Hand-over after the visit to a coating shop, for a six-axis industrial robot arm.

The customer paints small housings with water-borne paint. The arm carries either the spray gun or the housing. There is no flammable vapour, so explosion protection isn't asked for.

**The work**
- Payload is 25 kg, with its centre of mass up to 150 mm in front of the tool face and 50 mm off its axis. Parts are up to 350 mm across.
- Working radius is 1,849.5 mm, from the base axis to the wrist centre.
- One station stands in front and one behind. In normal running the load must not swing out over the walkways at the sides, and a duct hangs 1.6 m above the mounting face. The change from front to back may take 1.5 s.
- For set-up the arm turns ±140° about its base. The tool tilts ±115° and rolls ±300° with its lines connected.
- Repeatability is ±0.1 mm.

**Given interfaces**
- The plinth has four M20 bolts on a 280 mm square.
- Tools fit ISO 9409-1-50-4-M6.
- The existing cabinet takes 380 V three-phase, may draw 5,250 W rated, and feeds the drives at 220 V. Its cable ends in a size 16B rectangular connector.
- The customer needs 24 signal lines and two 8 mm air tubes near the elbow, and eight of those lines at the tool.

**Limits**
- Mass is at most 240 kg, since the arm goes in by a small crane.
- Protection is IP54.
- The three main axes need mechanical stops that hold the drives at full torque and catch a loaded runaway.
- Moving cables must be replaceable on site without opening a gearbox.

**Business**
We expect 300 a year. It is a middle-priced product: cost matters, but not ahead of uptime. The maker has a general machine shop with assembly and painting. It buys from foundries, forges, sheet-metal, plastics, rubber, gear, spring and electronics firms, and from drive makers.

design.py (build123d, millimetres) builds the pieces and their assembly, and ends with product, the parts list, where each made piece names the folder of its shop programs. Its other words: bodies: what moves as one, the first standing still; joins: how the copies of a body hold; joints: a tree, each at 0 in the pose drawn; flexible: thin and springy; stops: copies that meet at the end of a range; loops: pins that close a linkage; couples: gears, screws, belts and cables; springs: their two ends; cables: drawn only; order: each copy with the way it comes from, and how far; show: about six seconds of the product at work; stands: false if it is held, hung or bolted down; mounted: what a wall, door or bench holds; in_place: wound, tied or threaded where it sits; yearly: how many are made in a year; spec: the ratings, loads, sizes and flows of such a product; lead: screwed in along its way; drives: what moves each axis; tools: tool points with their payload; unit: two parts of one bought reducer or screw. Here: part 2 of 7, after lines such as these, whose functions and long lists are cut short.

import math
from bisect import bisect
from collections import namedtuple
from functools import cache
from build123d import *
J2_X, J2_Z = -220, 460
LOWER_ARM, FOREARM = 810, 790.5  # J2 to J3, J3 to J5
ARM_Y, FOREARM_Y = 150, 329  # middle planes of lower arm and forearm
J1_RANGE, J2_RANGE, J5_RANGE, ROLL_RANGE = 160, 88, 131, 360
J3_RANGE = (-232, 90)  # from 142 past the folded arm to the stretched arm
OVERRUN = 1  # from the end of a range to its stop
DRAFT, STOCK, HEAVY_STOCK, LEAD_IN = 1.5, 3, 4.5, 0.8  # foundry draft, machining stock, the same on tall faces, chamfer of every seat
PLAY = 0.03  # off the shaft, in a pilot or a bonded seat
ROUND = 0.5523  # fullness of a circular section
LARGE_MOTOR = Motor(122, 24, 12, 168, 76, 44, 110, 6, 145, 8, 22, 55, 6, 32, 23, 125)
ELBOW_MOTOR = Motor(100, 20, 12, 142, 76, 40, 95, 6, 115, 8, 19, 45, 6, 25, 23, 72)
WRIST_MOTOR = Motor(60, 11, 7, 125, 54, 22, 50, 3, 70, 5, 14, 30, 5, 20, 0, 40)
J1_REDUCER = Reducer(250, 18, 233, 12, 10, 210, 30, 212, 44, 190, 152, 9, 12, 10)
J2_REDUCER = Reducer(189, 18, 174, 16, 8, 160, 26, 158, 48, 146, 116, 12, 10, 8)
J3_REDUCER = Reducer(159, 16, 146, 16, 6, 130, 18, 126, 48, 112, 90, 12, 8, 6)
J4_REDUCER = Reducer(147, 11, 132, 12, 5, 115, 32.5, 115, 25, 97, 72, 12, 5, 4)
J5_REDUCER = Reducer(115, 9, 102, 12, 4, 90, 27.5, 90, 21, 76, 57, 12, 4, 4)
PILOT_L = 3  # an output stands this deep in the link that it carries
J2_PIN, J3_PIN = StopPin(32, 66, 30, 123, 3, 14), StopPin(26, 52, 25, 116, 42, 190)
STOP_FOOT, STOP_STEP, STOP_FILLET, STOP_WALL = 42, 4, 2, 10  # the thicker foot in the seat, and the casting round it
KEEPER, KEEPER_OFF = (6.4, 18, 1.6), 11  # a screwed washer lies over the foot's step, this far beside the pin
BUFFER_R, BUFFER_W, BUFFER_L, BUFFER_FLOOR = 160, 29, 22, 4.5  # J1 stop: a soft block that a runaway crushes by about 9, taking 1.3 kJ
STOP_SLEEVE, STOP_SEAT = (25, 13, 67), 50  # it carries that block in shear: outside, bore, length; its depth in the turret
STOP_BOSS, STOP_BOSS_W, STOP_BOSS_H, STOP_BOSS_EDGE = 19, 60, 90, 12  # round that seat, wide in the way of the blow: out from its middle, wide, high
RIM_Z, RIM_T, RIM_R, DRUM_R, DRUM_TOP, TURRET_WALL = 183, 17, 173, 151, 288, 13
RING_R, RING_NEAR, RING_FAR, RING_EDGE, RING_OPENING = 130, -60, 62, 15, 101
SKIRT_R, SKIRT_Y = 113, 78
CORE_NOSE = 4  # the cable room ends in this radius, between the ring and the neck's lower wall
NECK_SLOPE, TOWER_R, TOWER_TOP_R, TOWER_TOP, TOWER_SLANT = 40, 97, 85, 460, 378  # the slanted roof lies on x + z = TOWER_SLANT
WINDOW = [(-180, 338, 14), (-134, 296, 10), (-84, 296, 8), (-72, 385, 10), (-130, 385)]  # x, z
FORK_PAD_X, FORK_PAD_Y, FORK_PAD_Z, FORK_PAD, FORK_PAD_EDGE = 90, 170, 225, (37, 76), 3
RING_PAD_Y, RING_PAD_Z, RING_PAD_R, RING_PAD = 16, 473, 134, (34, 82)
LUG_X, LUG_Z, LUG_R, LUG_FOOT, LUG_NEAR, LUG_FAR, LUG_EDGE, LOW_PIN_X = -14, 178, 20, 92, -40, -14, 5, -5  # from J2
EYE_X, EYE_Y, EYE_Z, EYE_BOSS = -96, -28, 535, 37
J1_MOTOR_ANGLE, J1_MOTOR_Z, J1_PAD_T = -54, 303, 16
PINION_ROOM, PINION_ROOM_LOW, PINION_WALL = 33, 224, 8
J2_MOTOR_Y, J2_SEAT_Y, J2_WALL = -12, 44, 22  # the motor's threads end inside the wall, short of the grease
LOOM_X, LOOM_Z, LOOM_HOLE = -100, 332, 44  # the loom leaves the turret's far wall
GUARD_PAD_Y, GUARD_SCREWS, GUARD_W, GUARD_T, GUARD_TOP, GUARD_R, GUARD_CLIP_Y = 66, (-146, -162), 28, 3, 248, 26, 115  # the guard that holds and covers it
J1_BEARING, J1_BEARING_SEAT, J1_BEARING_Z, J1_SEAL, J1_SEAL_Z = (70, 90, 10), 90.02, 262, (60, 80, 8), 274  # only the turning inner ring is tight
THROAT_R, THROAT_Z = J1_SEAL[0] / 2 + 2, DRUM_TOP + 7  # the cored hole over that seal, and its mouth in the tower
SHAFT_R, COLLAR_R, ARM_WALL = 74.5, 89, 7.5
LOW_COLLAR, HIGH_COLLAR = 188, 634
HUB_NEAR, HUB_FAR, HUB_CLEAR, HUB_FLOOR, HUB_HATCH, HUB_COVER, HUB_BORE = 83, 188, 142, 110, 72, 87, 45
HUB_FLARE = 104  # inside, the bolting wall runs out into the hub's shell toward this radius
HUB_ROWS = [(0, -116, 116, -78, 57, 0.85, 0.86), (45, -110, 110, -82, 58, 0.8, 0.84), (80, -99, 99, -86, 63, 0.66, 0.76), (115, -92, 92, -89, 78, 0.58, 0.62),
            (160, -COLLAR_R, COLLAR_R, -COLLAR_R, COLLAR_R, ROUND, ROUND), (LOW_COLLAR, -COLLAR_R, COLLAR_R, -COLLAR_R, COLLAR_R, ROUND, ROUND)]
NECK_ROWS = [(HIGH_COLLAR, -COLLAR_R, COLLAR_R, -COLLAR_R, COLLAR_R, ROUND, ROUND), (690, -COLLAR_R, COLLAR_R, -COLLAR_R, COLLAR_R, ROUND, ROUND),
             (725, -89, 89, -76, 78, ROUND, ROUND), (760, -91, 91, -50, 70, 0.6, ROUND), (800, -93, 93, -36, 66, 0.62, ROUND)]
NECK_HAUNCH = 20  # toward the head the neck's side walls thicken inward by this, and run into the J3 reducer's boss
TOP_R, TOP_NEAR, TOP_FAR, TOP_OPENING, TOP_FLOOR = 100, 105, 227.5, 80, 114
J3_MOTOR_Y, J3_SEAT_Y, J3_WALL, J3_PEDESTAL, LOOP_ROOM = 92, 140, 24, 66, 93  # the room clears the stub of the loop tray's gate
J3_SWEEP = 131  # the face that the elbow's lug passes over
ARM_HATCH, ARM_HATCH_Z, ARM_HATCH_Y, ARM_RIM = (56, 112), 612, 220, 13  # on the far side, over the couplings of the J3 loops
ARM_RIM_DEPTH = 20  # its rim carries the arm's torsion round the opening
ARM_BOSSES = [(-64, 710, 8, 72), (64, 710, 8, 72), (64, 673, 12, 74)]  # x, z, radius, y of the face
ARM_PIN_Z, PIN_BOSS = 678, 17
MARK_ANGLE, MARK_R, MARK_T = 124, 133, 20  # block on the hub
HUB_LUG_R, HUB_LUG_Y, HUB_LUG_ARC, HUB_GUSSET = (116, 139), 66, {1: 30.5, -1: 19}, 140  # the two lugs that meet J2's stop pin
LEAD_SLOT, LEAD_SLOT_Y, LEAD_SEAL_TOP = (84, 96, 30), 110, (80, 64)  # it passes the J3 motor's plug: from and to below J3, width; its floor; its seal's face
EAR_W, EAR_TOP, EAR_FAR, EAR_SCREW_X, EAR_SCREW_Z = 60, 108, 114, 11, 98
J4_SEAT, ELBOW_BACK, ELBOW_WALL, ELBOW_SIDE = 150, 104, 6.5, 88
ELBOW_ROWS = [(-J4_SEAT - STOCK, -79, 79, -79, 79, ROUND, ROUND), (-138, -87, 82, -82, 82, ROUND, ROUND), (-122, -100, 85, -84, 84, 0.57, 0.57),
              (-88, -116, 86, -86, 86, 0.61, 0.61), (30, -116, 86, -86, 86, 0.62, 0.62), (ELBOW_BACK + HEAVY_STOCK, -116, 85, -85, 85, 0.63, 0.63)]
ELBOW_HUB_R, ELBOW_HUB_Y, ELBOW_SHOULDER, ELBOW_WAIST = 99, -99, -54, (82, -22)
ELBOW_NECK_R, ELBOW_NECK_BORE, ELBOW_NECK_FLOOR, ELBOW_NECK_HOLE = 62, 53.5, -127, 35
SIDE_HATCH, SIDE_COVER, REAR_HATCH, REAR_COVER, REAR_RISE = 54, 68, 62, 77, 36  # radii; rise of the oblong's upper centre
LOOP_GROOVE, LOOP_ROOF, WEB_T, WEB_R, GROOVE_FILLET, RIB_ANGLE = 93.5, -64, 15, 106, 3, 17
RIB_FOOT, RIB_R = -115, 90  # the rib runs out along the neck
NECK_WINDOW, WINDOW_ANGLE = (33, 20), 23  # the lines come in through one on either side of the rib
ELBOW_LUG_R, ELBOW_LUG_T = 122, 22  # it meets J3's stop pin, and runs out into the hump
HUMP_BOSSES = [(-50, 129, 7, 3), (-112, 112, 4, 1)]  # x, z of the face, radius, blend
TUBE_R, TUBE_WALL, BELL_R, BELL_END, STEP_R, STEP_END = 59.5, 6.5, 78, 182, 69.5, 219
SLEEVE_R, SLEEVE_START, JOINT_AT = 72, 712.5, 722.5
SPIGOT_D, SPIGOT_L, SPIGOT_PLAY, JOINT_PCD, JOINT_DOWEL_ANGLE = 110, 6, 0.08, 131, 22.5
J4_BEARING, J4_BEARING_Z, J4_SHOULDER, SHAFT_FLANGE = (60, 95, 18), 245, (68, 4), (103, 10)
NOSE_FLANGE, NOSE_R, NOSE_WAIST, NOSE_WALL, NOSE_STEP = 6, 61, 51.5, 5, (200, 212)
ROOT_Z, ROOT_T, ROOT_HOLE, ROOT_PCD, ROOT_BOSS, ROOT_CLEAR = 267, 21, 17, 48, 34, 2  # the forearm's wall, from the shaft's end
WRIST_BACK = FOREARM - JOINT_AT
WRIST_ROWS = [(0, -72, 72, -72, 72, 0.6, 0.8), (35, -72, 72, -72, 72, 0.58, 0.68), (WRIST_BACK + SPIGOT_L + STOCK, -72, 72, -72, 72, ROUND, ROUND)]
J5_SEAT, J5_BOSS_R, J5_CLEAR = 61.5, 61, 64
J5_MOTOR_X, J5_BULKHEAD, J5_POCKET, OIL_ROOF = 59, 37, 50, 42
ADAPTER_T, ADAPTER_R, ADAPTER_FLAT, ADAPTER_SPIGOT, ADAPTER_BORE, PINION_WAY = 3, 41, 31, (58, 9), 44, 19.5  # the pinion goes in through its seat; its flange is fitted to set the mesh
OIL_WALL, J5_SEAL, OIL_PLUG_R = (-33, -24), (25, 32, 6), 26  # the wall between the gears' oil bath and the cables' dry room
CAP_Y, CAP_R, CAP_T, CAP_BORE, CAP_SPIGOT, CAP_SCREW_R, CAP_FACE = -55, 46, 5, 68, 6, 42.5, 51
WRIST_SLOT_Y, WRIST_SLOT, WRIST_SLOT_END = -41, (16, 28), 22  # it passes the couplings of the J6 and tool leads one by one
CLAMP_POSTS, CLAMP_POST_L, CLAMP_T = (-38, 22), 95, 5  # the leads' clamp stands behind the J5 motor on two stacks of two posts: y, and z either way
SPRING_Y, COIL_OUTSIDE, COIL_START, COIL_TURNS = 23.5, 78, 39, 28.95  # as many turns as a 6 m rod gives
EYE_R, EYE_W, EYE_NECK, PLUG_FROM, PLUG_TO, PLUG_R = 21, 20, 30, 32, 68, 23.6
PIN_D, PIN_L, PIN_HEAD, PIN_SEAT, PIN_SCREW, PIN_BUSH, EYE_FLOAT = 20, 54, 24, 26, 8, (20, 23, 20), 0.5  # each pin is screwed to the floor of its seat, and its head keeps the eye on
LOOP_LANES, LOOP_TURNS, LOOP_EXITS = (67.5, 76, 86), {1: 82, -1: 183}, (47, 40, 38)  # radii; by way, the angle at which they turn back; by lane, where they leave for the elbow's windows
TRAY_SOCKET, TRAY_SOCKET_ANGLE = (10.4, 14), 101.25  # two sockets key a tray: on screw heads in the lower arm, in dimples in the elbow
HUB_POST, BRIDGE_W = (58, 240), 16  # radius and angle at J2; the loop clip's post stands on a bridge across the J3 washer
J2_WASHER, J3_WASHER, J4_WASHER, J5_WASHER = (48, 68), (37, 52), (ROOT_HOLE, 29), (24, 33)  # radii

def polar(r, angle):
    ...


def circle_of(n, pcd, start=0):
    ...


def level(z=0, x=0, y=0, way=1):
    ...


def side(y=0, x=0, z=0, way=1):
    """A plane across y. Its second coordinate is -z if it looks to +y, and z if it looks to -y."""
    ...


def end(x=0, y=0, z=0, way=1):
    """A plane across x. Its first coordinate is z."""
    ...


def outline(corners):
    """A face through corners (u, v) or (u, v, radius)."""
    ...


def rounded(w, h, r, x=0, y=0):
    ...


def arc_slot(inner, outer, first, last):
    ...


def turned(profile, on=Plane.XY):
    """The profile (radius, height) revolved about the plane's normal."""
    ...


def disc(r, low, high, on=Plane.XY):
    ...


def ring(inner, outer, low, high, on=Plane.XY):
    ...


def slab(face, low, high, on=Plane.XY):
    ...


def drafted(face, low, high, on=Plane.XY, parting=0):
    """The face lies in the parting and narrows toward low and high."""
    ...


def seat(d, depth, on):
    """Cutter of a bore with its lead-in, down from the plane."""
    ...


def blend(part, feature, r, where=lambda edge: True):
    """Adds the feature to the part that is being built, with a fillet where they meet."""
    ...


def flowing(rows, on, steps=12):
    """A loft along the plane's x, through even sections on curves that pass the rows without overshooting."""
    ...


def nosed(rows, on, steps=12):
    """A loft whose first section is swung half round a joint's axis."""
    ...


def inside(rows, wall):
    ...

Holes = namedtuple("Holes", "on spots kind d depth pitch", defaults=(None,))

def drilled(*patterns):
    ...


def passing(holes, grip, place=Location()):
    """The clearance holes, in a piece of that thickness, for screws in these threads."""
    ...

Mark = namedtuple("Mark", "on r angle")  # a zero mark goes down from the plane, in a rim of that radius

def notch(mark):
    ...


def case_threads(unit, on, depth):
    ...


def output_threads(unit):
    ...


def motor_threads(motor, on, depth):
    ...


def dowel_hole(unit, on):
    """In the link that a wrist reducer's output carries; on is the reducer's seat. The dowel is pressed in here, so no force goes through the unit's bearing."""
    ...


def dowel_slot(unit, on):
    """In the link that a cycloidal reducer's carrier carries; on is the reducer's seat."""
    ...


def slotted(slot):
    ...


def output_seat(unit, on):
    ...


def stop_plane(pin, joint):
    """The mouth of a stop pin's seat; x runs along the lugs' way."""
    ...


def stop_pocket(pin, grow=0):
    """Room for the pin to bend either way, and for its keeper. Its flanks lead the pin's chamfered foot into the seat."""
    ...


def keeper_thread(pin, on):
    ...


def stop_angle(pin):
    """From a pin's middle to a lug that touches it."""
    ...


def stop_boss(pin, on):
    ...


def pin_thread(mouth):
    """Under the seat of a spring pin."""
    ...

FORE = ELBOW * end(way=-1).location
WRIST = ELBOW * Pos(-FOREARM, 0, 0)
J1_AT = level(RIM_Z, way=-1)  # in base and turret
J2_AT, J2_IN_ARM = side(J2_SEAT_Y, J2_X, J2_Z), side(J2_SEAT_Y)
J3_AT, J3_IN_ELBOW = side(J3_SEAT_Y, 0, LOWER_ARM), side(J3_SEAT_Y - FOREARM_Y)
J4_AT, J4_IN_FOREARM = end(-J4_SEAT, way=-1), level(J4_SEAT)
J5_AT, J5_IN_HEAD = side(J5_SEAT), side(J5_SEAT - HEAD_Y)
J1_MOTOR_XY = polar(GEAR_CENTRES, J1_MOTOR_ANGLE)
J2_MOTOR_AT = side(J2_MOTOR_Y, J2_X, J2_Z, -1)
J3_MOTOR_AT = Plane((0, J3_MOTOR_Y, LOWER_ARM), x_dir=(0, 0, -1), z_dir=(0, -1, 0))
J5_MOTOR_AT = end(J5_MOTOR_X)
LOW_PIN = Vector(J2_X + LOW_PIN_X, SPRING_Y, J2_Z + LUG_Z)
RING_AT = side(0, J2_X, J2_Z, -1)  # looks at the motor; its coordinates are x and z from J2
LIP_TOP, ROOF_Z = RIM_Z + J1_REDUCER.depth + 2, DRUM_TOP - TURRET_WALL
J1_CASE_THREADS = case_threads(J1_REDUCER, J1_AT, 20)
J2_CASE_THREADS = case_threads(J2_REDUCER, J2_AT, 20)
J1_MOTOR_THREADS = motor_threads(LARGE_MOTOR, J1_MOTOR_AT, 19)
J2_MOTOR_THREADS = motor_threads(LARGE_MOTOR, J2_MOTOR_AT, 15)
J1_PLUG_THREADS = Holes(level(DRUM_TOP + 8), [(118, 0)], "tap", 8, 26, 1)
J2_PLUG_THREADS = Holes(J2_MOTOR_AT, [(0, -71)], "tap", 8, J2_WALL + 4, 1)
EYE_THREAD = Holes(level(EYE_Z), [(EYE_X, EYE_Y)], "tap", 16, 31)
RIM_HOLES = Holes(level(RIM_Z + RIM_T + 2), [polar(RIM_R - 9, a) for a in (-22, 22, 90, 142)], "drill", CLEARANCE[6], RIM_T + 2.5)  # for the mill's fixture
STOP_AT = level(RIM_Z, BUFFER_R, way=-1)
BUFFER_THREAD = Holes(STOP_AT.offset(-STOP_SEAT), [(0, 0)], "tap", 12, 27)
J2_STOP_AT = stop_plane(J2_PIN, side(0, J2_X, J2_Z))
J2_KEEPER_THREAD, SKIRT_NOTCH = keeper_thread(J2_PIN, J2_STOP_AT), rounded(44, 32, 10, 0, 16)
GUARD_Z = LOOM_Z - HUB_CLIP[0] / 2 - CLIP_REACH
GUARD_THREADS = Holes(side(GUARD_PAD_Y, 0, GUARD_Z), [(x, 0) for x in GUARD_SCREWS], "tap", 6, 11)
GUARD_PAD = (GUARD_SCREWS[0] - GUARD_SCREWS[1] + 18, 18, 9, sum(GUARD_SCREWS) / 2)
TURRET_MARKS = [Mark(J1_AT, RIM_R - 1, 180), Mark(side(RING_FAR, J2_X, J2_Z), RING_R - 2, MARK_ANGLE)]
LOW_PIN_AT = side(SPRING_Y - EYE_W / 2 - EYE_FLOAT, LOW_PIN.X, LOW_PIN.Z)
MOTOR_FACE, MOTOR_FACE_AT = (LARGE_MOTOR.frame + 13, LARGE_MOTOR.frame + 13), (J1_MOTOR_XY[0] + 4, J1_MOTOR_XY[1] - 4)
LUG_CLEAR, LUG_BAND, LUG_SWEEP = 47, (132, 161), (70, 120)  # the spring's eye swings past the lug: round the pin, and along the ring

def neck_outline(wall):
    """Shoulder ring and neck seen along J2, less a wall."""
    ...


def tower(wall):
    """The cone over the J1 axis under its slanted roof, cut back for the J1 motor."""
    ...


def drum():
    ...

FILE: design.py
@cache
def turret_body():
    frame, pad_low = LARGE_MOTOR.frame, J1_MOTOR_Z - J1_PAD_T
    with BuildPart() as neck:
        add(drafted(neck_outline(0), -RING_FAR, -RING_NEAR, RING_AT))
        for face, r in ((0, RING_EDGE), (-1, 8)):
            fillet([e for e in neck.faces().sort_by(Axis.Y)[face].edges() if e.center().X < -10 and e.center().Z > RIM_Z + 40], r)
    with BuildPart() as cone:
        add(drum())
        blend(cone, tower(0), 6)
        split(bisect_by=level(DRUM_TOP))
    with BuildPart() as turret:
        add(drum())
        for x in (-FORK_PAD_X, FORK_PAD_X):
            with BuildPart(mode=Mode.PRIVATE) as pad:
                add(drafted(rounded(*FORK_PAD, FORK_PAD[0] / 2, x, FORK_PAD_Z), -FORK_PAD_Y, FORK_PAD_Y, side(way=-1)))
                fillet([e for face in pad.faces().filter_by(Axis.Y) for e in face.edges()], FORK_PAD_EDGE)
            blend(turret, pad.part, 3)
        blend(turret, neck.part, 9, lambda e: e.center().X < -10)
        add(cone.part)
        add(turned([(0, 0), (SKIRT_R + 2, 0), (SKIRT_R, SKIRT_Y, 2), (0, SKIRT_Y)], side(0, J2_X, J2_Z)))
        # the J1 motor's pad, over the pinion's housing
        add(Solid.make_loft([side(y, J1_MOTOR_XY[0], 0, -1) * rounded(frame + 2 * grow, J1_PAD_T + STOCK + 2 * grow, 2, 0, pad_low + (J1_PAD_T + STOCK) / 2).outer_wire()
                             for y, grow in ((J1_MOTOR_XY[1] - frame / 2, 0), (0, 3))], True))
        add(drafted(rounded(18, 24, 1, J1_MOTOR_XY[0] - frame / 2 - 4, J1_MOTOR_Z - 12), 0, TOWER_R - 2, side(way=-1)))
        low, wide = PINION_ROOM_LOW - PINION_WALL, PINION_ROOM + PINION_WALL
        add(turned([(0, low - 1), (wide, low, 4), (wide, pad_low + 4), (0, pad_low + 4)], level(0, *J1_MOTOR_XY)))
        blend(turret, slab(rounded(*RING_PAD[::-1], RING_PAD[0] / 2), 0, 30, end(J2_X - RING_PAD_R + 30, RING_PAD_Y, RING_PAD_Z, -1)), 3)
        blend(turret, drafted(outline([polar(115, 203), (*polar(150, 205), 3), (*polar(151, 221), 100), (*polar(146, 238), 6), (-45, -123), (-45, -105)]), -48, 5, RING_AT), 3)  # block under the ring
        flank = (LUG_FOOT / 2 - LUG_R) / (LUG_Z - 110)
        with BuildPart(mode=Mode.PRIVATE) as lug:
            add(drafted(outline([(LUG_X - LUG_FOOT / 2, 110), (LUG_X + LUG_FOOT / 2, 110), *[(LUG_X + s * (LUG_R - 27 * flank + 3), LUG_Z + 30, 12) for s in (1, -1)]]), -8, -LUG_NEAR, RING_AT))
            fillet(lug.faces().sort_by(Axis.Y)[0].edges().sort_by(Axis.Z)[1:], LUG_EDGE)
        blend(turret, lug.part, 4)
        add(turned([(0, LUG_FAR - 6), (PIN_BOSS + 1, LUG_FAR - 6, 5), (PIN_BOSS + 2, 0), (PIN_BOSS + 1, LOW_PIN_AT.origin.Y + STOCK), (0, LOW_PIN_AT.origin.Y + STOCK)], side(0, LOW_PIN.X, LOW_PIN.Z)))
        add(slab(outline([(EYE_X - EYE_BOSS / 2 - 1.5, 0), *[(EYE_X + s * EYE_BOSS / 2, EYE_Y - EYE_BOSS / 2, 17) for s in (-1, 1)], (EYE_X + EYE_BOSS / 2 + 1.5, 0)]), 440, EYE_Z + STOCK))
        back, front, low, top = DRUM_R - TURRET_WALL, BUFFER_R + STOP_BOSS, RIM_Z - HEAVY_STOCK, RIM_Z + STOP_BOSS_H
        with BuildPart(mode=Mode.PRIVATE) as boss:
            add(drafted(outline([(back, low), (front, low), (front, top, STOP_BOSS_EDGE + 3), (back, top)]), -STOP_BOSS_W / 2, STOP_BOSS_W / 2, side(way=-1)))
            fillet([e for face in boss.faces().filter_by(Axis.Y) for e in face.edges() if e.center().X > back + 5 and e.center().Z > RIM_Z], STOP_BOSS_EDGE)
        blend(turret, boss.part, 3, lambda e: e.center().Z > RIM_Z)
        add(disc(13, DRUM_TOP - 6, J1_PLUG_THREADS.on.origin.Z + STOCK, level(0, *J1_PLUG_THREADS.spots[0])))
        low, wide = J2_PIN.y - STOP_FOOT - STOP_WALL, J2_PIN.d / 2 + STOP_STEP + STOP_WALL - 1
        add(turned([(0, low), (wide - 1, low, 6), (wide, 0), (0, 0)], J2_STOP_AT.offset(-J2_PIN.y)))  # the boss round the seat of J2's stop pin
        add(drafted(stop_pocket(J2_PIN, STOP_WALL - 1), 0, RING_FAR - 2, J2_STOP_AT.offset(-J2_PIN.y)))
        add(drafted(stop_pocket(J2_PIN, -STOCK), J2_PIN.y + STOCK, SKIRT_Y + 1, J2_STOP_AT.offset(-J2_PIN.y), SKIRT_Y + 1), mode=Mode.SUBTRACT)
        add(drafted(rounded(*GUARD_PAD), RING_FAR - 8, GUARD_PAD_Y + STOCK, side(0, 0, GUARD_Z), RING_FAR - 8))
        # the ring is open toward the motor and toward the reducer
        floor, pilot, seat_y = -J2_MOTOR_Y + STOCK, LARGE_MOTOR.pilot / 2 - STOCK, -J2_SEAT_Y - STOCK
        bore, back = J2_REDUCER.body / 2 - STOCK, -J2_MOTOR_Y - J2_WALL
        add(turned([(0, 62), (RING_OPENING, 62), (RING_OPENING - 2, floor, 4), (pilot, floor), (pilot - 1, 0), (pilot - 0.8, back), (bore - 1.5, back), (bore, seat_y),
                    (J2_REDUCER.od / 2 + 4, seat_y), (J2_REDUCER.od / 2 + 6, -90), (0, -90)], RING_AT), mode=Mode.SUBTRACT)
    return turret.part


@cache
def turret_gear_room():
    bore, wide, boss = J1_REDUCER.body / 2 - STOCK, DRUM_R - TURRET_WALL, J1_BEARING[1] / 2 + 11
    with BuildPart() as room:
        add(turned([(0, RIM_Z - 60), (bore, RIM_Z - 60), (bore, LIP_TOP), (wide, LIP_TOP + 4, 6), (wide, ROOF_Z, 8), (boss + 6, ROOF_Z + 3, 4), (boss, J1_BEARING_Z - 2 - STOCK),
                    (THROAT_R, J1_BEARING_Z - 2 - STOCK), (THROAT_R, DRUM_TOP + 15), (0, DRUM_TOP + 15)]))
        add(turned([(0, PINION_ROOM_LOW), (PINION_ROOM + 1, PINION_ROOM_LOW, 2), (PINION_ROOM + 1, ROOF_Z - 2), (0, ROOF_Z - 2)], level(0, *J1_MOTOR_XY)))
    return room.part


@cache
def turret_cable_room():
    """Neck and tower, with the window, the loom's hole in the far wall and the J1 lead's hole in the roof."""
    with BuildPart() as room:
        add(slab(neck_outline(TURRET_WALL), TURRET_WALL - RING_FAR, -RING_NEAR - TURRET_WALL, RING_AT))
        add(slab(rounded(200, 200, 1, 90, -123), 200, 500), mode=Mode.SUBTRACT)
        add(tower(TURRET_WALL - 3))
        add(drafted(outline(WINDOW), 0, 130, side(way=-1)))
        add([disc(RING_R - 12, -140, 140, RING_AT), stop_boss(J2_PIN, J2_STOP_AT), slab(stop_pocket(J2_PIN, STOP_WALL - 2), -20, J2_PIN.free, J2_STOP_AT)], mode=Mode.SUBTRACT)
        fillet(room.edges().filter_by(Axis.Y).sort_by(Axis.X)[0], CORE_NOSE)
        add(slab(outline([(EYE_X - 40, EYE_Z - 75), (EYE_X + 60, EYE_Z - 115), (EYE_X + 60, EYE_Z), (EYE_X - 40, EYE_Z)]), -100, 100, side(way=-1)), mode=Mode.SUBTRACT)
        add(turned([(0, 0), (DRUM_R, 0), (DRUM_R, DRUM_TOP + 4, 10), (0, DRUM_TOP + 8)]), mode=Mode.SUBTRACT)
        add(turned([(0, 0), (LOOM_HOLE / 2 + 2, 0), (LOOM_HOLE / 2 - 1, 115), (0, 115)], side(0, LOOM_X, LOOM_Z)))
        add(slab(rounded(30, 52, 13), -25, 35, Plane((42, 0, TOWER_SLANT - 42), x_dir=(1, 0, -1), z_dir=(1, 0, 1))))
    return room.part


def make_turret():
    pad = level(J1_MOTOR_Z, *J1_MOTOR_XY)
    with BuildPart() as turret:
        add(turret_body())
        add([turret_gear_room(), turret_cable_room()], mode=Mode.SUBTRACT)
        split(bisect_by=level(RIM_Z))
        # J1: reducer, bearing and seal from below; motor, plug and eye from above
        add([seat(J1_REDUCER.body, LIP_TOP + 2 - RIM_Z, J1_AT), disc(J1_BEARING[1] / 2 + 16, LIP_TOP, J1_BEARING_Z - 2)], mode=Mode.SUBTRACT)
        add([seat(J1_BEARING_SEAT, J1_BEARING[2] + 2, level(J1_BEARING_Z - 2, way=-1)), seat(J1_SEAL[1], J1_SEAL[2] + 2, level(J1_SEAL_Z - 2, way=-1))], mode=Mode.SUBTRACT)
        add(slab(rounded(*MOTOR_FACE, 9, *MOTOR_FACE_AT), J1_MOTOR_Z, J1_MOTOR_Z + 12), mode=Mode.SUBTRACT)
        add([seat(LARGE_MOTOR.pilot, LARGE_MOTOR.pilot_l + 1, pad), disc(PINION_ROOM, ROOF_Z - 4 - J1_MOTOR_Z, 0, pad)], mode=Mode.SUBTRACT)
        add([disc(9, 0, 18, level(J1_PLUG_THREADS.on.origin.Z, *s)) for s in J1_PLUG_THREADS.spots], mode=Mode.SUBTRACT)
        add(disc(EYE_BOSS / 2 + 2.5, 0, 16, level(EYE_Z, EYE_X, EYE_Y)), mode=Mode.SUBTRACT)
        # J2: motor from the near side; reducer and spring pin from the far side
        add([disc(RING_OPENING - 8, 0, 6, J2_MOTOR_AT), seat(LARGE_MOTOR.pilot, J2_WALL + 1, J2_MOTOR_AT)], mode=Mode.SUBTRACT)
        add([disc(J2_REDUCER.od / 2 + 2, 0, 6, J2_AT), seat(J2_REDUCER.body, J2_REDUCER.depth + 2, J2_AT)], mode=Mode.SUBTRACT)
        add([disc(PIN_BOSS + 5, 0, 6, LOW_PIN_AT), seat(PIN_D, PIN_SEAT, LOW_PIN_AT), ring(PIN_BOSS, LUG_CLEAR, LUG_FAR, 30, side(0, LOW_PIN.X, LOW_PIN.Z))], mode=Mode.SUBTRACT)
        add(slab(arc_slot(*LUG_BAND, *LUG_SWEEP), -30, -LUG_FAR, RING_AT), mode=Mode.SUBTRACT)
        # the stops, the guard's pad and the zero marks
        add([seat(STOP_SLEEVE[0], STOP_SEAT, STOP_AT), disc(J2_PIN.d / 2 + STOP_STEP, -STOP_FOOT, 1, J2_STOP_AT)], mode=Mode.SUBTRACT)
        add([slab(stop_pocket(J2_PIN), 0, J2_PIN.free, J2_STOP_AT), slab(SKIRT_NOTCH, J2_SEAT_Y - J2_PIN.y, J2_PIN.free, J2_STOP_AT)], mode=Mode.SUBTRACT)
        add([slab(rounded(50, 30, 9, GUARD_PAD[3]), 0, STOCK + 1, GUARD_THREADS.on), *map(notch, TURRET_MARKS)], mode=Mode.SUBTRACT)
        add(drilled(J1_CASE_THREADS, J2_CASE_THREADS, J1_MOTOR_THREADS, J2_MOTOR_THREADS, J1_PLUG_THREADS, J2_PLUG_THREADS, EYE_THREAD, BUFFER_THREAD, RIM_HOLES,
                    pin_thread(LOW_PIN_AT), J2_KEEPER_THREAD, GUARD_THREADS), mode=Mode.SUBTRACT)
    return turret.part


# ================================================================ lower arm
ALONG_ARM = Plane((0, ARM_Y, 0), x_dir=(0, 0, 1), z_dir=(0, 1, 0))
TOP_AT = side(0, 0, LOWER_ARM)
J2_FACE_Y = J2_SEAT_Y + J2_REDUCER.out_z
J2_OUTPUT_HOLES = passing(output_threads(J2_REDUCER), HUB_FLOOR - J2_FACE_Y, J2_IN_ARM.location)
J2_DOWEL = dowel_slot(J2_REDUCER, J2_IN_ARM)
HUB_THREADS = Holes(side(HUB_FAR), circle_of(6, HUB_HATCH + HUB_COVER), "tap", 5, 10)
J3_CASE_THREADS = case_threads(J3_REDUCER, J3_AT, 16)
J3_MOTOR_THREADS = motor_threads(ELBOW_MOTOR, J3_MOTOR_AT, 17)
J3_PLUG_THREADS = Holes(side(J3_MOTOR_Y, 0, LOWER_ARM, -1), [(57.5, 0)], "tap", 8, J3_WALL + 3, 1)
EAR_THREADS = Holes(side(J3_MOTOR_Y, 0, LOWER_ARM, -1), [(-EAR_SCREW_X, EAR_SCREW_Z), (EAR_SCREW_X, EAR_SCREW_Z)], "tap", 5, 12)
HIGH_PIN_AT = side(SPRING_Y + EYE_W / 2 + EYE_FLOAT, 0, ARM_PIN_Z, -1)
HUB_POST_THREAD = Holes(side(HUB_FLOOR), [polar(*HUB_POST)], "tap", 5, 8)
J3_STOP_AT, ARM_HATCH_AT = stop_plane(J3_PIN, TOP_AT), side(ARM_HATCH_Y, 0, ARM_HATCH_Z)
J3_KEEPER_THREAD = keeper_thread(J3_PIN, J3_STOP_AT)
ARM_SCREW_R, ARM_SCREW_RISE = (ARM_HATCH[0] + ARM_RIM) / 2, (ARM_HATCH[1] - ARM_HATCH[0]) / 2
ARM_THREADS = Holes(ARM_HATCH_AT, [(u, v + math.copysign(ARM_SCREW_RISE, v)) for u, v in circle_of(8, 2 * ARM_SCREW_R, 22.5)], "tap", 4, 9)
J2_STOP = J2_RANGE + OVERRUN + stop_angle(J2_PIN)  # from the stop pin to either lug, with the arm upright
ARM_MARKS = [Mark(side(HUB_LUG_Y, way=-1), MARK_R - 1, -MARK_ANGLE), Mark(TOP_AT.offset(TOP_FAR), TOP_R - 1, 0)]


def hub_lug(way, inner):
    """Seen along J2. Its struck end is the deeper one; the lug under the shaft runs out into the arm."""
    first, arc = J2_PIN.angle + way * (J2_STOP - 0.15), HUB_LUG_ARC[way]
    back = (MARK_R, MARK_R + 1, HUB_LUG_R[1]) if way > 0 else (HUB_CLEAR + 12,) * 3
    with BuildSketch() as lug:
        add(outline([(0, 0), (*polar(back[0], first + way * arc), 2), polar(back[1], first + way * arc / 2), (*polar(back[2], first), 2)]))
        Circle(inner, mode=Mode.SUBTRACT)
        fillet(lug.vertices().sort_by_distance((0, 0, 0))[:2], 2)
    return lug.face()


def hub_gusset():
    """It carries the free lug back into the hub's flank."""
    cone = turned([(0, HUB_NEAR + 1), (HUB_CLEAR, HUB_NEAR + 1), (HUB_CLEAR, HUB_NEAR + MARK_T - 8), (HUB_ROWS[0][2] - 2, HUB_GUSSET), (0, HUB_GUSSET)], side())
    return drafted(hub_lug(1, COLLAR_R), HUB_NEAR + 1, HUB_GUSSET, side(), HUB_NEAR + MARK_T) & cone


def arm_hatch(grow=0):
    return rounded(ARM_HATCH[0] + 2 * grow, ARM_HATCH[1] + 2 * grow, ARM_HATCH[0] / 2 + grow)


def j3_stop_pad(grow=0):
    """Round the seat of J3's stop pin, and its keeper."""
    r, reach = J3_PIN.d / 2 + STOP_STEP + STOP_WALL + grow, KEEPER_OFF
    return rounded(2 * r + reach, 2 * r, r, reach / 2)

@cache
def lower_arm_body():
    near, far = J3_MOTOR_Y - STOCK, TOP_FAR + STOCK
    with BuildPart() as arm:
        add(nosed(HUB_ROWS, ALONG_ARM))
        add(turned([(0, 50), (HUB_CLEAR + 8, 50), (HUB_CLEAR, HUB_NEAR, 6), (0, HUB_NEAR)], side()), mode=Mode.SUBTRACT)  # clears the shoulder ring
        add(hub_gusset())
        add([drafted(hub_lug(way, HUB_LUG_R[0]), HUB_LUG_Y, HUB_NEAR + 8, side(), HUB_NEAR + 8) for way in (-1, 1)])
        blend(arm, disc(SHAFT_R, LOW_COLLAR - 10, HIGH_COLLAR + 10, level(0, 0, ARM_Y)), 4)
        blend(arm, flowing(NECK_ROWS, ALONG_ARM), 4)
        blend(arm, turned([(0, TOP_NEAR), (TOP_R - 6, TOP_NEAR, 12), (TOP_R, ARM_Y, 150), (TOP_R - 2.2, far), (0, far)], TOP_AT), 8)
        for x, z, r, y in [*ARM_BOSSES, (0, ARM_PIN_Z, PIN_BOSS, HIGH_PIN_AT.origin.Y - STOCK)]:
            blend(arm, turned([(0, y), (r, y, 1.5), (r + 2, ARM_Y - 15), (0, ARM_Y - 15)], side(0, x, z)), 3)
        add(drafted(rounded(EAR_W, 30, 8, 0, 15 - EAR_TOP), near, EAR_FAR, TOP_AT, EAR_FAR))
        add(drafted(j3_stop_pad(1), J3_PIN.y - STOP_FOOT - 8, J3_PIN.y + STOCK, J3_STOP_AT.offset(-J3_PIN.y), ARM_Y))
        add(drafted(arm_hatch(ARM_RIM + 1), ARM_Y, ARM_HATCH_Y + STOCK, ARM_HATCH_AT.offset(-ARM_HATCH_Y), ARM_Y))
        add(turned([(0, HUB_FAR + STOCK), (HUB_COVER + 3, HUB_FAR + STOCK), (HUB_COVER + 5, HUB_FAR + 50), (0, HUB_FAR + 50)], side()), mode=Mode.SUBTRACT)  # the hub cover lies sunk
        add(turned([(0, 40), (TOP_OPENING + 2, 40), (TOP_OPENING, TOP_FLOOR, 3), (J3_PEDESTAL + 2, TOP_FLOOR, 3), (J3_PEDESTAL, near), (0, near)], TOP_AT), mode=Mode.SUBTRACT)
        add(turned([(0, near), (J3_PEDESTAL, near), (J3_PEDESTAL + 2.5, TOP_FLOOR + 2), (0, TOP_FLOOR + 2)], TOP_AT))
    return arm.part


@cache
def lower_arm_room():
    bore, shaft, collar = J3_REDUCER.body / 2 - STOCK, SHAFT_R - ARM_WALL, COLLAR_R - ARM_WALL - 1.5
    floor, seat_y, back = HUB_FLOOR + STOCK, J3_SEAT_Y + STOCK, J3_MOTOR_Y + J3_WALL
    top, left, right, *depths = NECK_ROWS[3]
    neck = [(HIGH_COLLAR + 8, -73, 73, -73, 73, ROUND, ROUND), (HIGH_COLLAR + 40, *NECK_ROWS[1][1:]), NECK_ROWS[2], (top, left + NECK_HAUNCH, right - NECK_HAUNCH, *depths)]
    with BuildPart() as room:
        add(nosed(inside([*HUB_ROWS[:4], (LOW_COLLAR - 14, -78, 78, -78, 78, ROUND, ROUND)], ARM_WALL + 1), ALONG_ARM))
        add(disc(shaft, LOW_COLLAR - 30, HIGH_COLLAR + 30, level(0, 0, ARM_Y)))
        add(flowing(inside(neck, ARM_WALL + 2), ALONG_ARM))
        add(turned([(0, HIGH_COLLAR + 6), (shaft - 2, HIGH_COLLAR + 6), (collar, HIGH_COLLAR + 11, 5), (collar, HIGH_COLLAR + 48, 5), (0, HIGH_COLLAR + 48)], level(0, 0, ARM_Y)))  # cores out the collar
        # what stays metal: the hub's bolting wall and cover rim, the J3 reducer's boss, the head's rim, the stop's boss, the hatch's rim, a pad behind each lug, the pin's boss
        add(turned([(0, 40), (HUB_CLEAR + 18, 40), (HUB_CLEAR + 6, HUB_NEAR + 10, 8), (HUB_FLARE, HUB_NEAR + 10, 6), (76, floor), (0, floor)], side()), mode=Mode.SUBTRACT)
        add(turned([(0, HUB_FAR - 16), (HUB_COVER + 9, HUB_FAR - 16, 5), (HUB_COVER + 14, HUB_FAR + 45), (0, HUB_FAR + 45)], side()), mode=Mode.SUBTRACT)
        add(turned([(0, 40), (TOP_OPENING + 12, 40), (TOP_OPENING + 8, TOP_FLOOR + 8), (TOP_OPENING + 2, seat_y), (0, seat_y)], TOP_AT), mode=Mode.SUBTRACT)
        add([disc(J3_SWEEP + 10, TOP_FAR - 10, TOP_FAR + 30, TOP_AT), slab(arm_hatch(ARM_RIM + 8), -ARM_RIM_DEPTH, 30, ARM_HATCH_AT)], mode=Mode.SUBTRACT)
        add([slab(j3_stop_pad(), -STOP_FOOT - 8, 0, J3_STOP_AT), slab(stop_pocket(J3_PIN, ARM_WALL), -ARM_WALL, J3_PIN.free, J3_STOP_AT)], mode=Mode.SUBTRACT)
        add(slab(arc_slot(HUB_LUG_R[0] - 25, HUB_CLEAR + 12, J2_PIN.angle - J2_STOP - HUB_LUG_ARC[-1], J2_PIN.angle - J2_STOP), 40, HUB_NEAR + MARK_T - 5, side()), mode=Mode.SUBTRACT)
        add(slab(arc_slot(HUB_LUG_R[0] - 23, HUB_CLEAR, J2_PIN.angle + J2_STOP, J2_PIN.angle + J2_STOP + HUB_LUG_ARC[1]), 40, HUB_GUSSET - 10, side()), mode=Mode.SUBTRACT)
        add(turned([(0, 40), (PIN_BOSS + 4, 40), (PIN_BOSS, 88, 6), (0, 88)], side(0, 0, ARM_PIN_Z)), mode=Mode.SUBTRACT)
        # the five mouths, and the room for the cable loops
        add(drafted(arm_hatch(1), -30, 55, ARM_HATCH_AT, -30))
        add(turned([(0, 45), (HUB_BORE - 5, 45), (HUB_BORE - 2, ARM_Y), (HUB_HATCH + 1, ARM_Y), (HUB_HATCH - 2.5, HUB_FAR + 55), (0, HUB_FAR + 55)], side()))
        add(turned([(0, 55), (ELBOW_MOTOR.pilot / 2 - 5, 55), (ELBOW_MOTOR.pilot / 2 - STOCK, back), (bore, back, 3), (bore, seat_y), (LOOP_ROOM - 2, seat_y, 3), (LOOP_ROOM - 2, ARM_Y),
                    (LOOP_ROOM - 5, TOP_FAR + 35), (0, TOP_FAR + 35)], TOP_AT))
    return room.part


def lead_slot(grow=0):
    first, last, width = LEAD_SLOT[0], LEAD_SLOT[1], LEAD_SLOT[2] + 2 * grow
    return rounded(width, last - first + width, width / 2, 0, (first + last) / 2)


def make_lower_arm():
    with BuildPart() as arm:
        add(lower_arm_body())
        add(lower_arm_room(), mode=Mode.SUBTRACT)
        # near side
        add([disc(J2_REDUCER.nose / 2 + 2, 70, J2_FACE_Y - PILOT_L, side()), output_seat(J2_REDUCER, J2_IN_ARM), disc(HUB_BORE, J2_FACE_Y - 1, HUB_FLOOR + 8, side())], mode=Mode.SUBTRACT)
        add(slotted(J2_DOWEL), mode=Mode.SUBTRACT)
        add([disc(TOP_OPENING - 5, 0, 6, J3_MOTOR_AT), seat(ELBOW_MOTOR.pilot, J3_WALL + 1, J3_MOTOR_AT)], mode=Mode.SUBTRACT)
        add([slab(rounded(EAR_W + 20, 40, 9, 0, 14 - EAR_TOP), 80, J3_MOTOR_Y, TOP_AT), slab(lead_slot(), 50, LEAD_SLOT_Y, TOP_AT)], mode=Mode.SUBTRACT)
        add([disc(PIN_BOSS + 5, 0, 6, HIGH_PIN_AT), seat(PIN_D, PIN_SEAT, HIGH_PIN_AT)], mode=Mode.SUBTRACT)
        # far side
        add([disc(HUB_COVER + 2, HUB_FAR, HUB_FAR + 40, side()), disc(HUB_HATCH - 3, HUB_FLOOR, HUB_FLOOR + 8, side())], mode=Mode.SUBTRACT)
        add([disc(J3_SWEEP, TOP_FAR, TOP_FAR + 20, TOP_AT), disc(J3_REDUCER.od / 2 + 1.5, 0, 6, J3_AT), seat(J3_REDUCER.body, J3_REDUCER.depth + 2, J3_AT)], mode=Mode.SUBTRACT)
        add([disc(LOOP_ROOM, J3_REDUCER.flange - 2, TOP_FAR - J3_SEAT_Y + 1, J3_AT), slab(arm_hatch(ARM_RIM + 2), 0, 25, ARM_HATCH_AT), *map(notch, ARM_MARKS)], mode=Mode.SUBTRACT)
        add([slab(stop_pocket(J3_PIN), 0, J3_PIN.free, J3_STOP_AT), disc(J3_PIN.d / 2 + STOP_STEP, -STOP_FOOT, 1, J3_STOP_AT)], mode=Mode.SUBTRACT)
        add(drilled(J2_OUTPUT_HOLES, HUB_THREADS, J3_CASE_THREADS, J3_MOTOR_THREADS, J3_PLUG_THREADS, EAR_THREADS, pin_thread(HIGH_PIN_AT), HUB_POST_THREAD, J3_KEEPER_THREAD,
                    ARM_THREADS), mode=Mode.SUBTRACT)
    return arm.part


# ================================================================ elbow housing
ALONG_FOREARM = side()
J3_FACE_Y = J3_SEAT_Y + J3_REDUCER.out_z - FOREARM_Y
J3_OUTPUT_HOLES = passing(output_threads(J3_REDUCER), ELBOW_NECK_FLOOR - J3_FACE_Y, J3_IN_ELBOW.location)
J3_DOWEL = dowel_slot(J3_REDUCER, J3_IN_ELBOW)
J4_CASE_THREADS = case_threads(J4_REDUCER, J4_AT, 12)
SIDE_THREADS = Holes(side(ELBOW_SIDE), circle_of(6, SIDE_HATCH + SIDE_COVER), "tap", 4, 9)
REAR_THREADS = Holes(end(ELBOW_BACK), [(u + REAR_RISE * (u > 0), v) for u, v in circle_of(8, REAR_HATCH + REAR_COVER, 22.5)], "tap", 4, 9)
ELBOW_MARKS = [Mark(side(ELBOW_HUB_Y, way=-1), ELBOW_HUB_R - 1, 0), Mark(J4_AT, BELL_R + 0.5, 90)]
WEB_Y, TRAY_LOW = LOOP_ROOF + WEB_T, J3_SEAT_Y + J3_REDUCER.flange + J3_REDUCER.m  # the lower arm's tray lies on the heads of the J3 case screws
TRAY_SOCKETS = [polar(J3_REDUCER.pcd / 2, 90 + s * TRAY_SOCKET_ANGLE) for s in (-1, 1)]  # a tray's mouth is at +y
ROOF_AT = Plane((0, LOOP_ROOF, 0), x_dir=(0, 0, 1), z_dir=(0, -1, 0))


def rear_outline(r):
    return rounded(2 * r + REAR_RISE, 2 * r, r, REAR_RISE / 2)


def elbow_lug():
    """Seen along J3: the stop pin meets its slanted flank at the folded end of the range, and its upright one beyond the stretched arm."""
    slant, root = J3_PIN.angle + stop_angle(J3_PIN) - J3_RANGE[0] + OVERRUN, ELBOW_WAIST[0]
    upright = polar(J3_PIN.r, J3_PIN.angle - J3_RANGE[1] - OVERRUN)[0] - J3_PIN.d / 2
    return outline([polar(root, slant - 35), (*polar(ELBOW_HUB_R + 6, slant), 12), polar(ELBOW_LUG_R + 10, slant), (upright - 0.6, -ELBOW_LUG_R - 4), (upright + 0.8, -math.sqrt(root ** 2 - upright ** 2))])


@cache
def elbow_body():
    neck, face = J3_FACE_Y - PILOT_L - HEAVY_STOCK, ELBOW_HUB_Y - HEAVY_STOCK
    haunch = [(ELBOW_NECK_R, RIB_FOOT), (ELBOW_NECK_R + 2, RIB_FOOT + 4), (ELBOW_NECK_R + 7, RIB_FOOT + 8), (RIB_R, face)]
    hub = turned([(0, neck), (ELBOW_NECK_R, neck), *haunch, (ELBOW_HUB_R, face), (ELBOW_HUB_R, ELBOW_SHOULDER, 25), (*ELBOW_WAIST, 25), (ELBOW_WAIST[0] - 3, 0), (0, 0)], side())
    gusset = turned([(0, face), (ELBOW_LUG_R, face), (ELBOW_LUG_R, ELBOW_HUB_Y + ELBOW_LUG_T, 10), (ELBOW_HUB_R + 6, ELBOW_WAIST[1]), (0, ELBOW_WAIST[1])], side())
    with BuildPart() as elbow:
        add(flowing(ELBOW_ROWS, ALONG_FOREARM, 20))
        blend(elbow, hub, 8)
        add(turned([(0, 10), (SIDE_COVER + 9, 10), (SIDE_COVER + 1, ELBOW_SIDE + HEAVY_STOCK), (0, ELBOW_SIDE + HEAVY_STOCK)], side()))
        for x, z, r, edge in HUMP_BOSSES:
            blend(elbow, turned([(0, z - 26), (r + 1, z - 26), (r, z, edge), (0, z)], level(0, x)), edge)
        add(slab(elbow_lug(), face, 0, side()) & gusset)
    return elbow.part


@cache
def elbow_room():
    floor, hole, waist = ELBOW_NECK_FLOOR + STOCK, ELBOW_NECK_HOLE - STOCK, ELBOW_WAIST[0] - ELBOW_WALL - 1
    rows = [(-J4_SEAT + 19, -78, 76, -76, 76, ROUND, ROUND), (-118, -100, 85, -84, 84, 0.57, 0.57), *ELBOW_ROWS[3:5], (ELBOW_BACK - 15, *ELBOW_ROWS[5][1:])]
    with BuildPart() as room:
        add(flowing(inside(rows, ELBOW_WALL), ALONG_FOREARM, 16))
        add(slab(rear_outline(REAR_HATCH), ELBOW_BACK - 25, ELBOW_BACK + 45, end()))
        add(turned([(0, WEB_Y - 1), (waist + 12, WEB_Y - 1, 6), (waist, ELBOW_WAIST[1] - 2), (0, ELBOW_WAIST[1] - 2)], side()))
        add(turned([(0, ELBOW_SIDE - 14), (SIDE_COVER - 2, ELBOW_SIDE - 14), (SIDE_COVER - 2, ELBOW_SIDE), (0, ELBOW_SIDE)], side()), mode=Mode.SUBTRACT)
        add(turned([(0, ELBOW_HUB_Y), (WEB_R + 8, ELBOW_HUB_Y), (WEB_R, WEB_Y, 10), (0, WEB_Y)], side()), mode=Mode.SUBTRACT)
        add(slab(rounded(70, 200, 1, ELBOW_BACK + 15), ELBOW_HUB_Y, WEB_Y, side()), mode=Mode.SUBTRACT)
        add(turned([(0, J3_FACE_Y - 40), (hole - 1, J3_FACE_Y - 40), (hole, floor), (ELBOW_NECK_BORE, floor), (ELBOW_NECK_BORE, WEB_Y, 5), (ELBOW_NECK_BORE + 8, WEB_Y),
                    (ELBOW_NECK_BORE + 8, WEB_Y + 5), (0, WEB_Y + 5)], side()))
        add(turned([(0, 0), (SIDE_HATCH + 2.5, 0), (SIDE_HATCH - 1.2, ELBOW_SIDE + 45), (0, ELBOW_SIDE + 45)], side()))
        add(disc(J4_REDUCER.body / 2 - STOCK, -30, 45, J4_AT))
    return room.part


@cache
def elbow_groove():
    """The room for the loops, with its two windows and the dimples that key the tray."""
    with BuildPart() as groove:
        add(slab(arc_slot(ELBOW_NECK_R, LOOP_GROOVE, RIB_ANGLE - 180, 180 - RIB_ANGLE), RIB_FOOT - 2, LOOP_ROOF, side()))
        fillet(groove.faces().sort_by(Axis.Y)[-1].edges(), GROOVE_FILLET)
        for way in (-1, 1):
            window = rounded(*NECK_WINDOW, NECK_WINDOW[1] / 2 - 1, 0, LOOP_ROOF - NECK_WINDOW[1] / 2 - 0.5)
            add(slab(window, ELBOW_NECK_BORE - 10, LOOP_LANES[1], end(way=-1).rotated((0, way * WINDOW_ANGLE, 0))))
        r, deep = TRAY_SOCKET[1] / 2 + 0.5, J3_REDUCER.m + 1.5
        add([turned([(0, 0), (r + 0.3, 0), (r, -deep, 1.5), (0, -deep)], Plane(ROOF_AT.location * Pos(spot))) for spot in TRAY_SOCKETS])
    return groove.part


def make_elbow_housing():
    neck = J3_FACE_Y - PILOT_L
    with BuildPart() as elbow:
        add(elbow_body())
        add([elbow_room(), elbow_groove()], mode=Mode.SUBTRACT)
        for plane in (J4_AT, end(ELBOW_BACK), side(ELBOW_SIDE), side(neck, way=-1)):
            split(bisect_by=plane, keep=Keep.BOTTOM)
        add(ring(RIB_R - 1, ELBOW_LUG_R + 2, ELBOW_HUB_Y - 10, ELBOW_HUB_Y, side()), mode=Mode.SUBTRACT)
        add([output_seat(J3_REDUCER, J3_IN_ELBOW), slotted(J3_DOWEL), disc(ELBOW_NECK_HOLE, neck, ELBOW_NECK_FLOOR + 6, side())], mode=Mode.SUBTRACT)
        add([disc(ELBOW_NECK_R - 9.5, ELBOW_NECK_FLOOR, ELBOW_NECK_FLOOR + 6, side()), seat(J4_REDUCER.body, 22, J4_AT)], mode=Mode.SUBTRACT)
        add([*drilled(J3_OUTPUT_HOLES, J4_CASE_THREADS, SIDE_THREADS, REAR_THREADS), *map(notch, ELBOW_MARKS)], mode=Mode.SUBTRACT)
    return elbow.part


# ================================================================ forearm
J4_FACE = J4_SEAT + J4_REDUCER.out_z
BELL_START, BELL_BORE, BELL_DEPTH = J4_SEAT + 1, J4_REDUCER.od / 2 + 1, 22.5
ROOT_THREADS = Holes(level(ROOT_Z), circle_of(12, ROOT_PCD)[1:], "tap", 6, 14)  # in the shaft's end; a dowel takes the twelfth place
ROOT_DOWEL = Holes(level(ROOT_Z, way=-1), [(ROOT_PCD / 2, 0)], "ream", 6, 6)
ROOT_FACE, BOSS_FACE = J4_BEARING_Z + J4_BEARING[2] + ROOT_CLEAR + 1, J4_BEARING_Z + J4_BEARING[2] + 0.3  # the boss keeps the bearing's inner ring
JOINT_THREADS = Holes(end(WRIST_BACK), [polar(JOINT_PCD / 2, a) for a in range(-45, 226, 45)], "tap", 5, 12)  # none on the head's side
JOINT_HOLES = passing(JOINT_THREADS, JOINT_AT - SLEEVE_START, FORE.inverse() * WRIST)
JOINT_DOWEL = Holes(end(WRIST_BACK), [polar(JOINT_PCD / 2, JOINT_DOWEL_ANGLE)], "ream", 5, 5)  # it keeps the J4 zero when the wrist is taken off
SLEEVE_DOWEL = Holes(level(JOINT_AT), [tuple((FORE.inverse() * WRIST * JOINT_DOWEL.on.location * Pos(*JOINT_DOWEL.spots[0])).position)[:2]], *JOINT_DOWEL[2:])  # blind, so the pin is trapped
FOREARM_MARK = Mark(level(BELL_START, way=-1), BELL_R + 0.5, -90)


@cache
def forearm_body():
    back, front = BELL_START - STOCK, JOINT_AT + STOCK
    return turned([(0, back - 4), (BELL_R, back), (BELL_R, BELL_END, 5), (STEP_R, BELL_END + 2, 2), (STEP_R, STEP_END, 5), (TUBE_R, STEP_END + 2, 3),
                   (TUBE_R, SLEEVE_START - STOCK - 4), (TUBE_R + 2, SLEEVE_START - STOCK - 1), (SLEEVE_R, SLEEVE_START - STOCK + 0.5), (SLEEVE_R, front), (0, front + 4)])


@cache
def forearm_room():
    bell, floor, hole, tube = BELL_BORE - STOCK, BELL_START + BELL_DEPTH - STOCK, ROOT_HOLE - STOCK, TUBE_R - TUBE_WALL
    front, back = BOSS_FACE - STOCK, ROOT_Z + ROOT_T + STOCK
    return turned([(0, BELL_START - 50), (bell, BELL_START - 50), (bell, floor), (NOSE_R + 1.5, floor + 0.5), (NOSE_R + 1.5, NOSE_STEP[0] + 3, 5), (tube, NOSE_STEP[1] + 4, 5), (tube, front),
                   (hole, front + 1), (hole, back), (ROOT_BOSS, back + 0.5), (tube, back + 1, 8), (tube, JOINT_AT + 60), (0, JOINT_AT + 60)])


def make_forearm():
    with BuildPart() as arm:
        add(forearm_body())
        add(forearm_room(), mode=Mode.SUBTRACT)
        split(bisect_by=level(BELL_START))
        split(bisect_by=level(JOINT_AT), keep=Keep.BOTTOM)
        add([seat(2 * BELL_BORE, BELL_DEPTH, level(BELL_START, way=-1)), disc(ROOT_BOSS, BOSS_FACE - 6, BOSS_FACE), seat(J4_BEARING[0], ROOT_Z - BOSS_FACE, level(BOSS_FACE, way=-1))],
            mode=Mode.SUBTRACT)
        add(turned([(ROOT_BOSS, BOSS_FACE - 6), (TUBE_R - TUBE_WALL, BOSS_FACE - 6), (TUBE_R - TUBE_WALL, ROOT_FACE, ROOT_CLEAR), (ROOT_BOSS, ROOT_FACE, ROOT_CLEAR)]), mode=Mode.SUBTRACT)
        add([disc(ROOT_HOLE, BOSS_FACE, ROOT_Z + ROOT_T + 1), disc(J4_WASHER[1] + 0.5, ROOT_Z + ROOT_T, ROOT_Z + ROOT_T + 6)], mode=Mode.SUBTRACT)
        add([seat(SPIGOT_D, SPIGOT_L + 1, level(JOINT_AT)), ring(TUBE_R + 1, SLEEVE_R + 5, SLEEVE_START - 6, SLEEVE_START)], mode=Mode.SUBTRACT)
        add([*drilled(passing(ROOT_THREADS, ROOT_T), ROOT_DOWEL, JOINT_HOLES, SLEEVE_DOWEL), notch(FOREARM_MARK)], mode=Mode.SUBTRACT)
    return arm.part


# ================================================================ J4 shaft and its bearing's housing, in the forearm's frame
J4_OUTPUT_HOLES = passing(output_threads(J4_REDUCER), SHAFT_FLANGE[1], J4_IN_FOREARM.location)
J4_DOWEL = dowel_hole(J4_REDUCER, J4_IN_FOREARM)
SHAFT_DOWEL = ROOT_DOWEL._replace(on=level(ROOT_Z), depth=6)
SCALLOP_D, SCALLOP_R, SCALLOP_L = 12, 37.5, 12  # in the shoulder, so that the flange's screws and their key pass it
NOSE_HOLES = passing(case_threads(J4_REDUCER, J4_IN_FOREARM, 0), J4_REDUCER.flange + NOSE_FLANGE)._replace(depth=NOSE_FLANGE + 0.1)


def j4_shaft_profile():
    low, top, rim, pilot, bore = J4_FACE - PILOT_L, J4_FACE + SHAFT_FLANGE[1], SHAFT_FLANGE[0] / 2, J4_REDUCER.out_d / 2, ROOT_HOLE
    race, spigot, shoulder, race_end = (J4_BEARING[0] + 0.02) / 2, (J4_BEARING[0] - PLAY) / 2, J4_SHOULDER[0] / 2, J4_BEARING_Z + J4_BEARING[2]
    waist = J4_BEARING[0] / 2
    return ([(rim, low), (rim, top), (waist, top, 1), (waist, J4_BEARING_Z - SCALLOP_L - 2), (shoulder, J4_BEARING_Z - J4_SHOULDER[1]), (shoulder, J4_BEARING_Z), (race, J4_BEARING_Z), (race, race_end),
             (spigot, race_end + 0.2), (spigot, ROOT_Z - 0.5), (spigot - 0.5, ROOT_Z)],
            [(pilot + 0.5, low), (pilot, low + 0.5), (pilot, J4_FACE), (bore, J4_FACE), (bore, ROOT_Z)])


def make_j4_shaft():
    with BuildPart() as shaft:
        add(blank(*j4_shaft_profile()))
        with BuildSketch(level(J4_BEARING_Z)):
            with PolarLocations(SCALLOP_R, J4_REDUCER.out_n, 180 / J4_REDUCER.out_n):
                Circle(SCALLOP_D / 2)
        extrude(amount=-SCALLOP_L, mode=Mode.SUBTRACT)
        add(drilled(J4_OUTPUT_HOLES, J4_DOWEL, ROOT_THREADS, SHAFT_DOWEL), mode=Mode.SUBTRACT)
    return shaft.part


def j4_nose_profile():
    """The bearing's outer ring floats in a plain bore."""
    low, top, rim, pilot, race = J4_SEAT + J4_REDUCER.flange, ROOT_FACE - ROOT_CLEAR, J4_REDUCER.od / 2, (J4_REDUCER.nose + PLAY) / 2, J4_BEARING[1] / 2 + 0.01
    return ([(rim, low), (rim, low + NOSE_FLANGE), (NOSE_R, low + NOSE_FLANGE), (NOSE_R, NOSE_STEP[0]), (NOSE_WAIST, NOSE_STEP[1]), (NOSE_WAIST, top - LEAD_IN), (NOSE_WAIST - LEAD_IN, top)],
            [(pilot + LEAD_IN, low), (pilot, low + LEAD_IN), (pilot, J4_FACE - PILOT_L), (NOSE_R - NOSE_WALL, J4_FACE), (NOSE_R - NOSE_WALL, NOSE_STEP[0] - 4), (race, NOSE_STEP[1] - 5),
             (race, top - 0.5), (race + 0.5, top)])


def make_j4_bearing_housing():
    with BuildPart() as nose:
        add(blank(*j4_nose_profile()))
        add(drilled(NOSE_HOLES), mode=Mode.SUBTRACT)
    return nose.part


# ================================================================ wrist housing
CAP_AT = side(CAP_Y, way=-1)
ADAPTER_AT, OIL_FLOOR, PLUG_FACE = J5_MOTOR_AT.offset(-ADAPTER_T), side(OIL_WALL[1]), side(OIL_WALL[0], way=-1)
J5_CASE_THREADS = case_threads(J5_REDUCER, J5_AT, 13)
J5_MOTOR_THREADS = motor_threads(WRIST_MOTOR, ADAPTER_AT, 12)
CAP_THREADS = Holes(CAP_AT, circle_of(3, 2 * CAP_SCREW_R), "tap", 3, 7)
OIL_THREADS = Holes(PLUG_FACE, [polar(OIL_PLUG_R, a) for a in (120, -120)], "tap", 8, OIL_WALL[1] - OIL_WALL[0] + 0.5, 1)  # fill and drain
WRIST_MARK = Mark(J5_AT, J5_BOSS_R + 0.5, -90)
CLAMP_THREADS = Holes(ADAPTER_AT, [(s * CLAMP_POSTS[1], -CLAMP_POSTS[0]) for s in (-1, 1)], "tap", 5, 10)


@cache
def wrist_body():
    """The ring on its far side is the J5 reducer's seat."""
    return nosed(WRIST_ROWS, ALONG_FOREARM, 8) + turned([(0, 30), (J5_BOSS_R + 1, 30), (J5_BOSS_R, J5_SEAT + STOCK), (0, J5_SEAT + STOCK)], side())


@cache
def wrist_room():
    """The gears' room, the cables' room beyond the oil wall, and the motor's pocket."""
    cap, bore, pilot, neck = CAP_BORE / 2 - STOCK, J5_REDUCER.body / 2 - STOCK, ADAPTER_SPIGOT[0] / 2 - STOCK, J5_SEAL[0] / 2 - 1.5
    dry, wet, face = OIL_WALL[0] - STOCK, OIL_WALL[1] + STOCK, ADAPTER_AT.origin.X + STOCK
    with BuildPart() as room:
        add(turned([(0, wet), (62, wet, 10), (63, OIL_ROOF, 24), (0, OIL_ROOF)], side()))
        split(bisect_by=end(J5_BULKHEAD), keep=Keep.BOTTOM)
        add(turned([(0, -92), (cap - 1.5, -92), (cap, dry), (neck, dry), (neck, 12), (bore + 1, 12), (bore - 1.5, 92), (0, 92)], side()))
        add(turned([(0, 30), (pilot - 6, 30), (pilot, J5_BULKHEAD), (pilot, face), (J5_POCKET - STOCK, face + 1), (J5_POCKET - STOCK, 96), (0, 96)], end()))
    return room.part


def wrist_slot():
    return rounded(*WRIST_SLOT[::-1], WRIST_SLOT[0] / 2, 0, -WRIST_SLOT_Y)
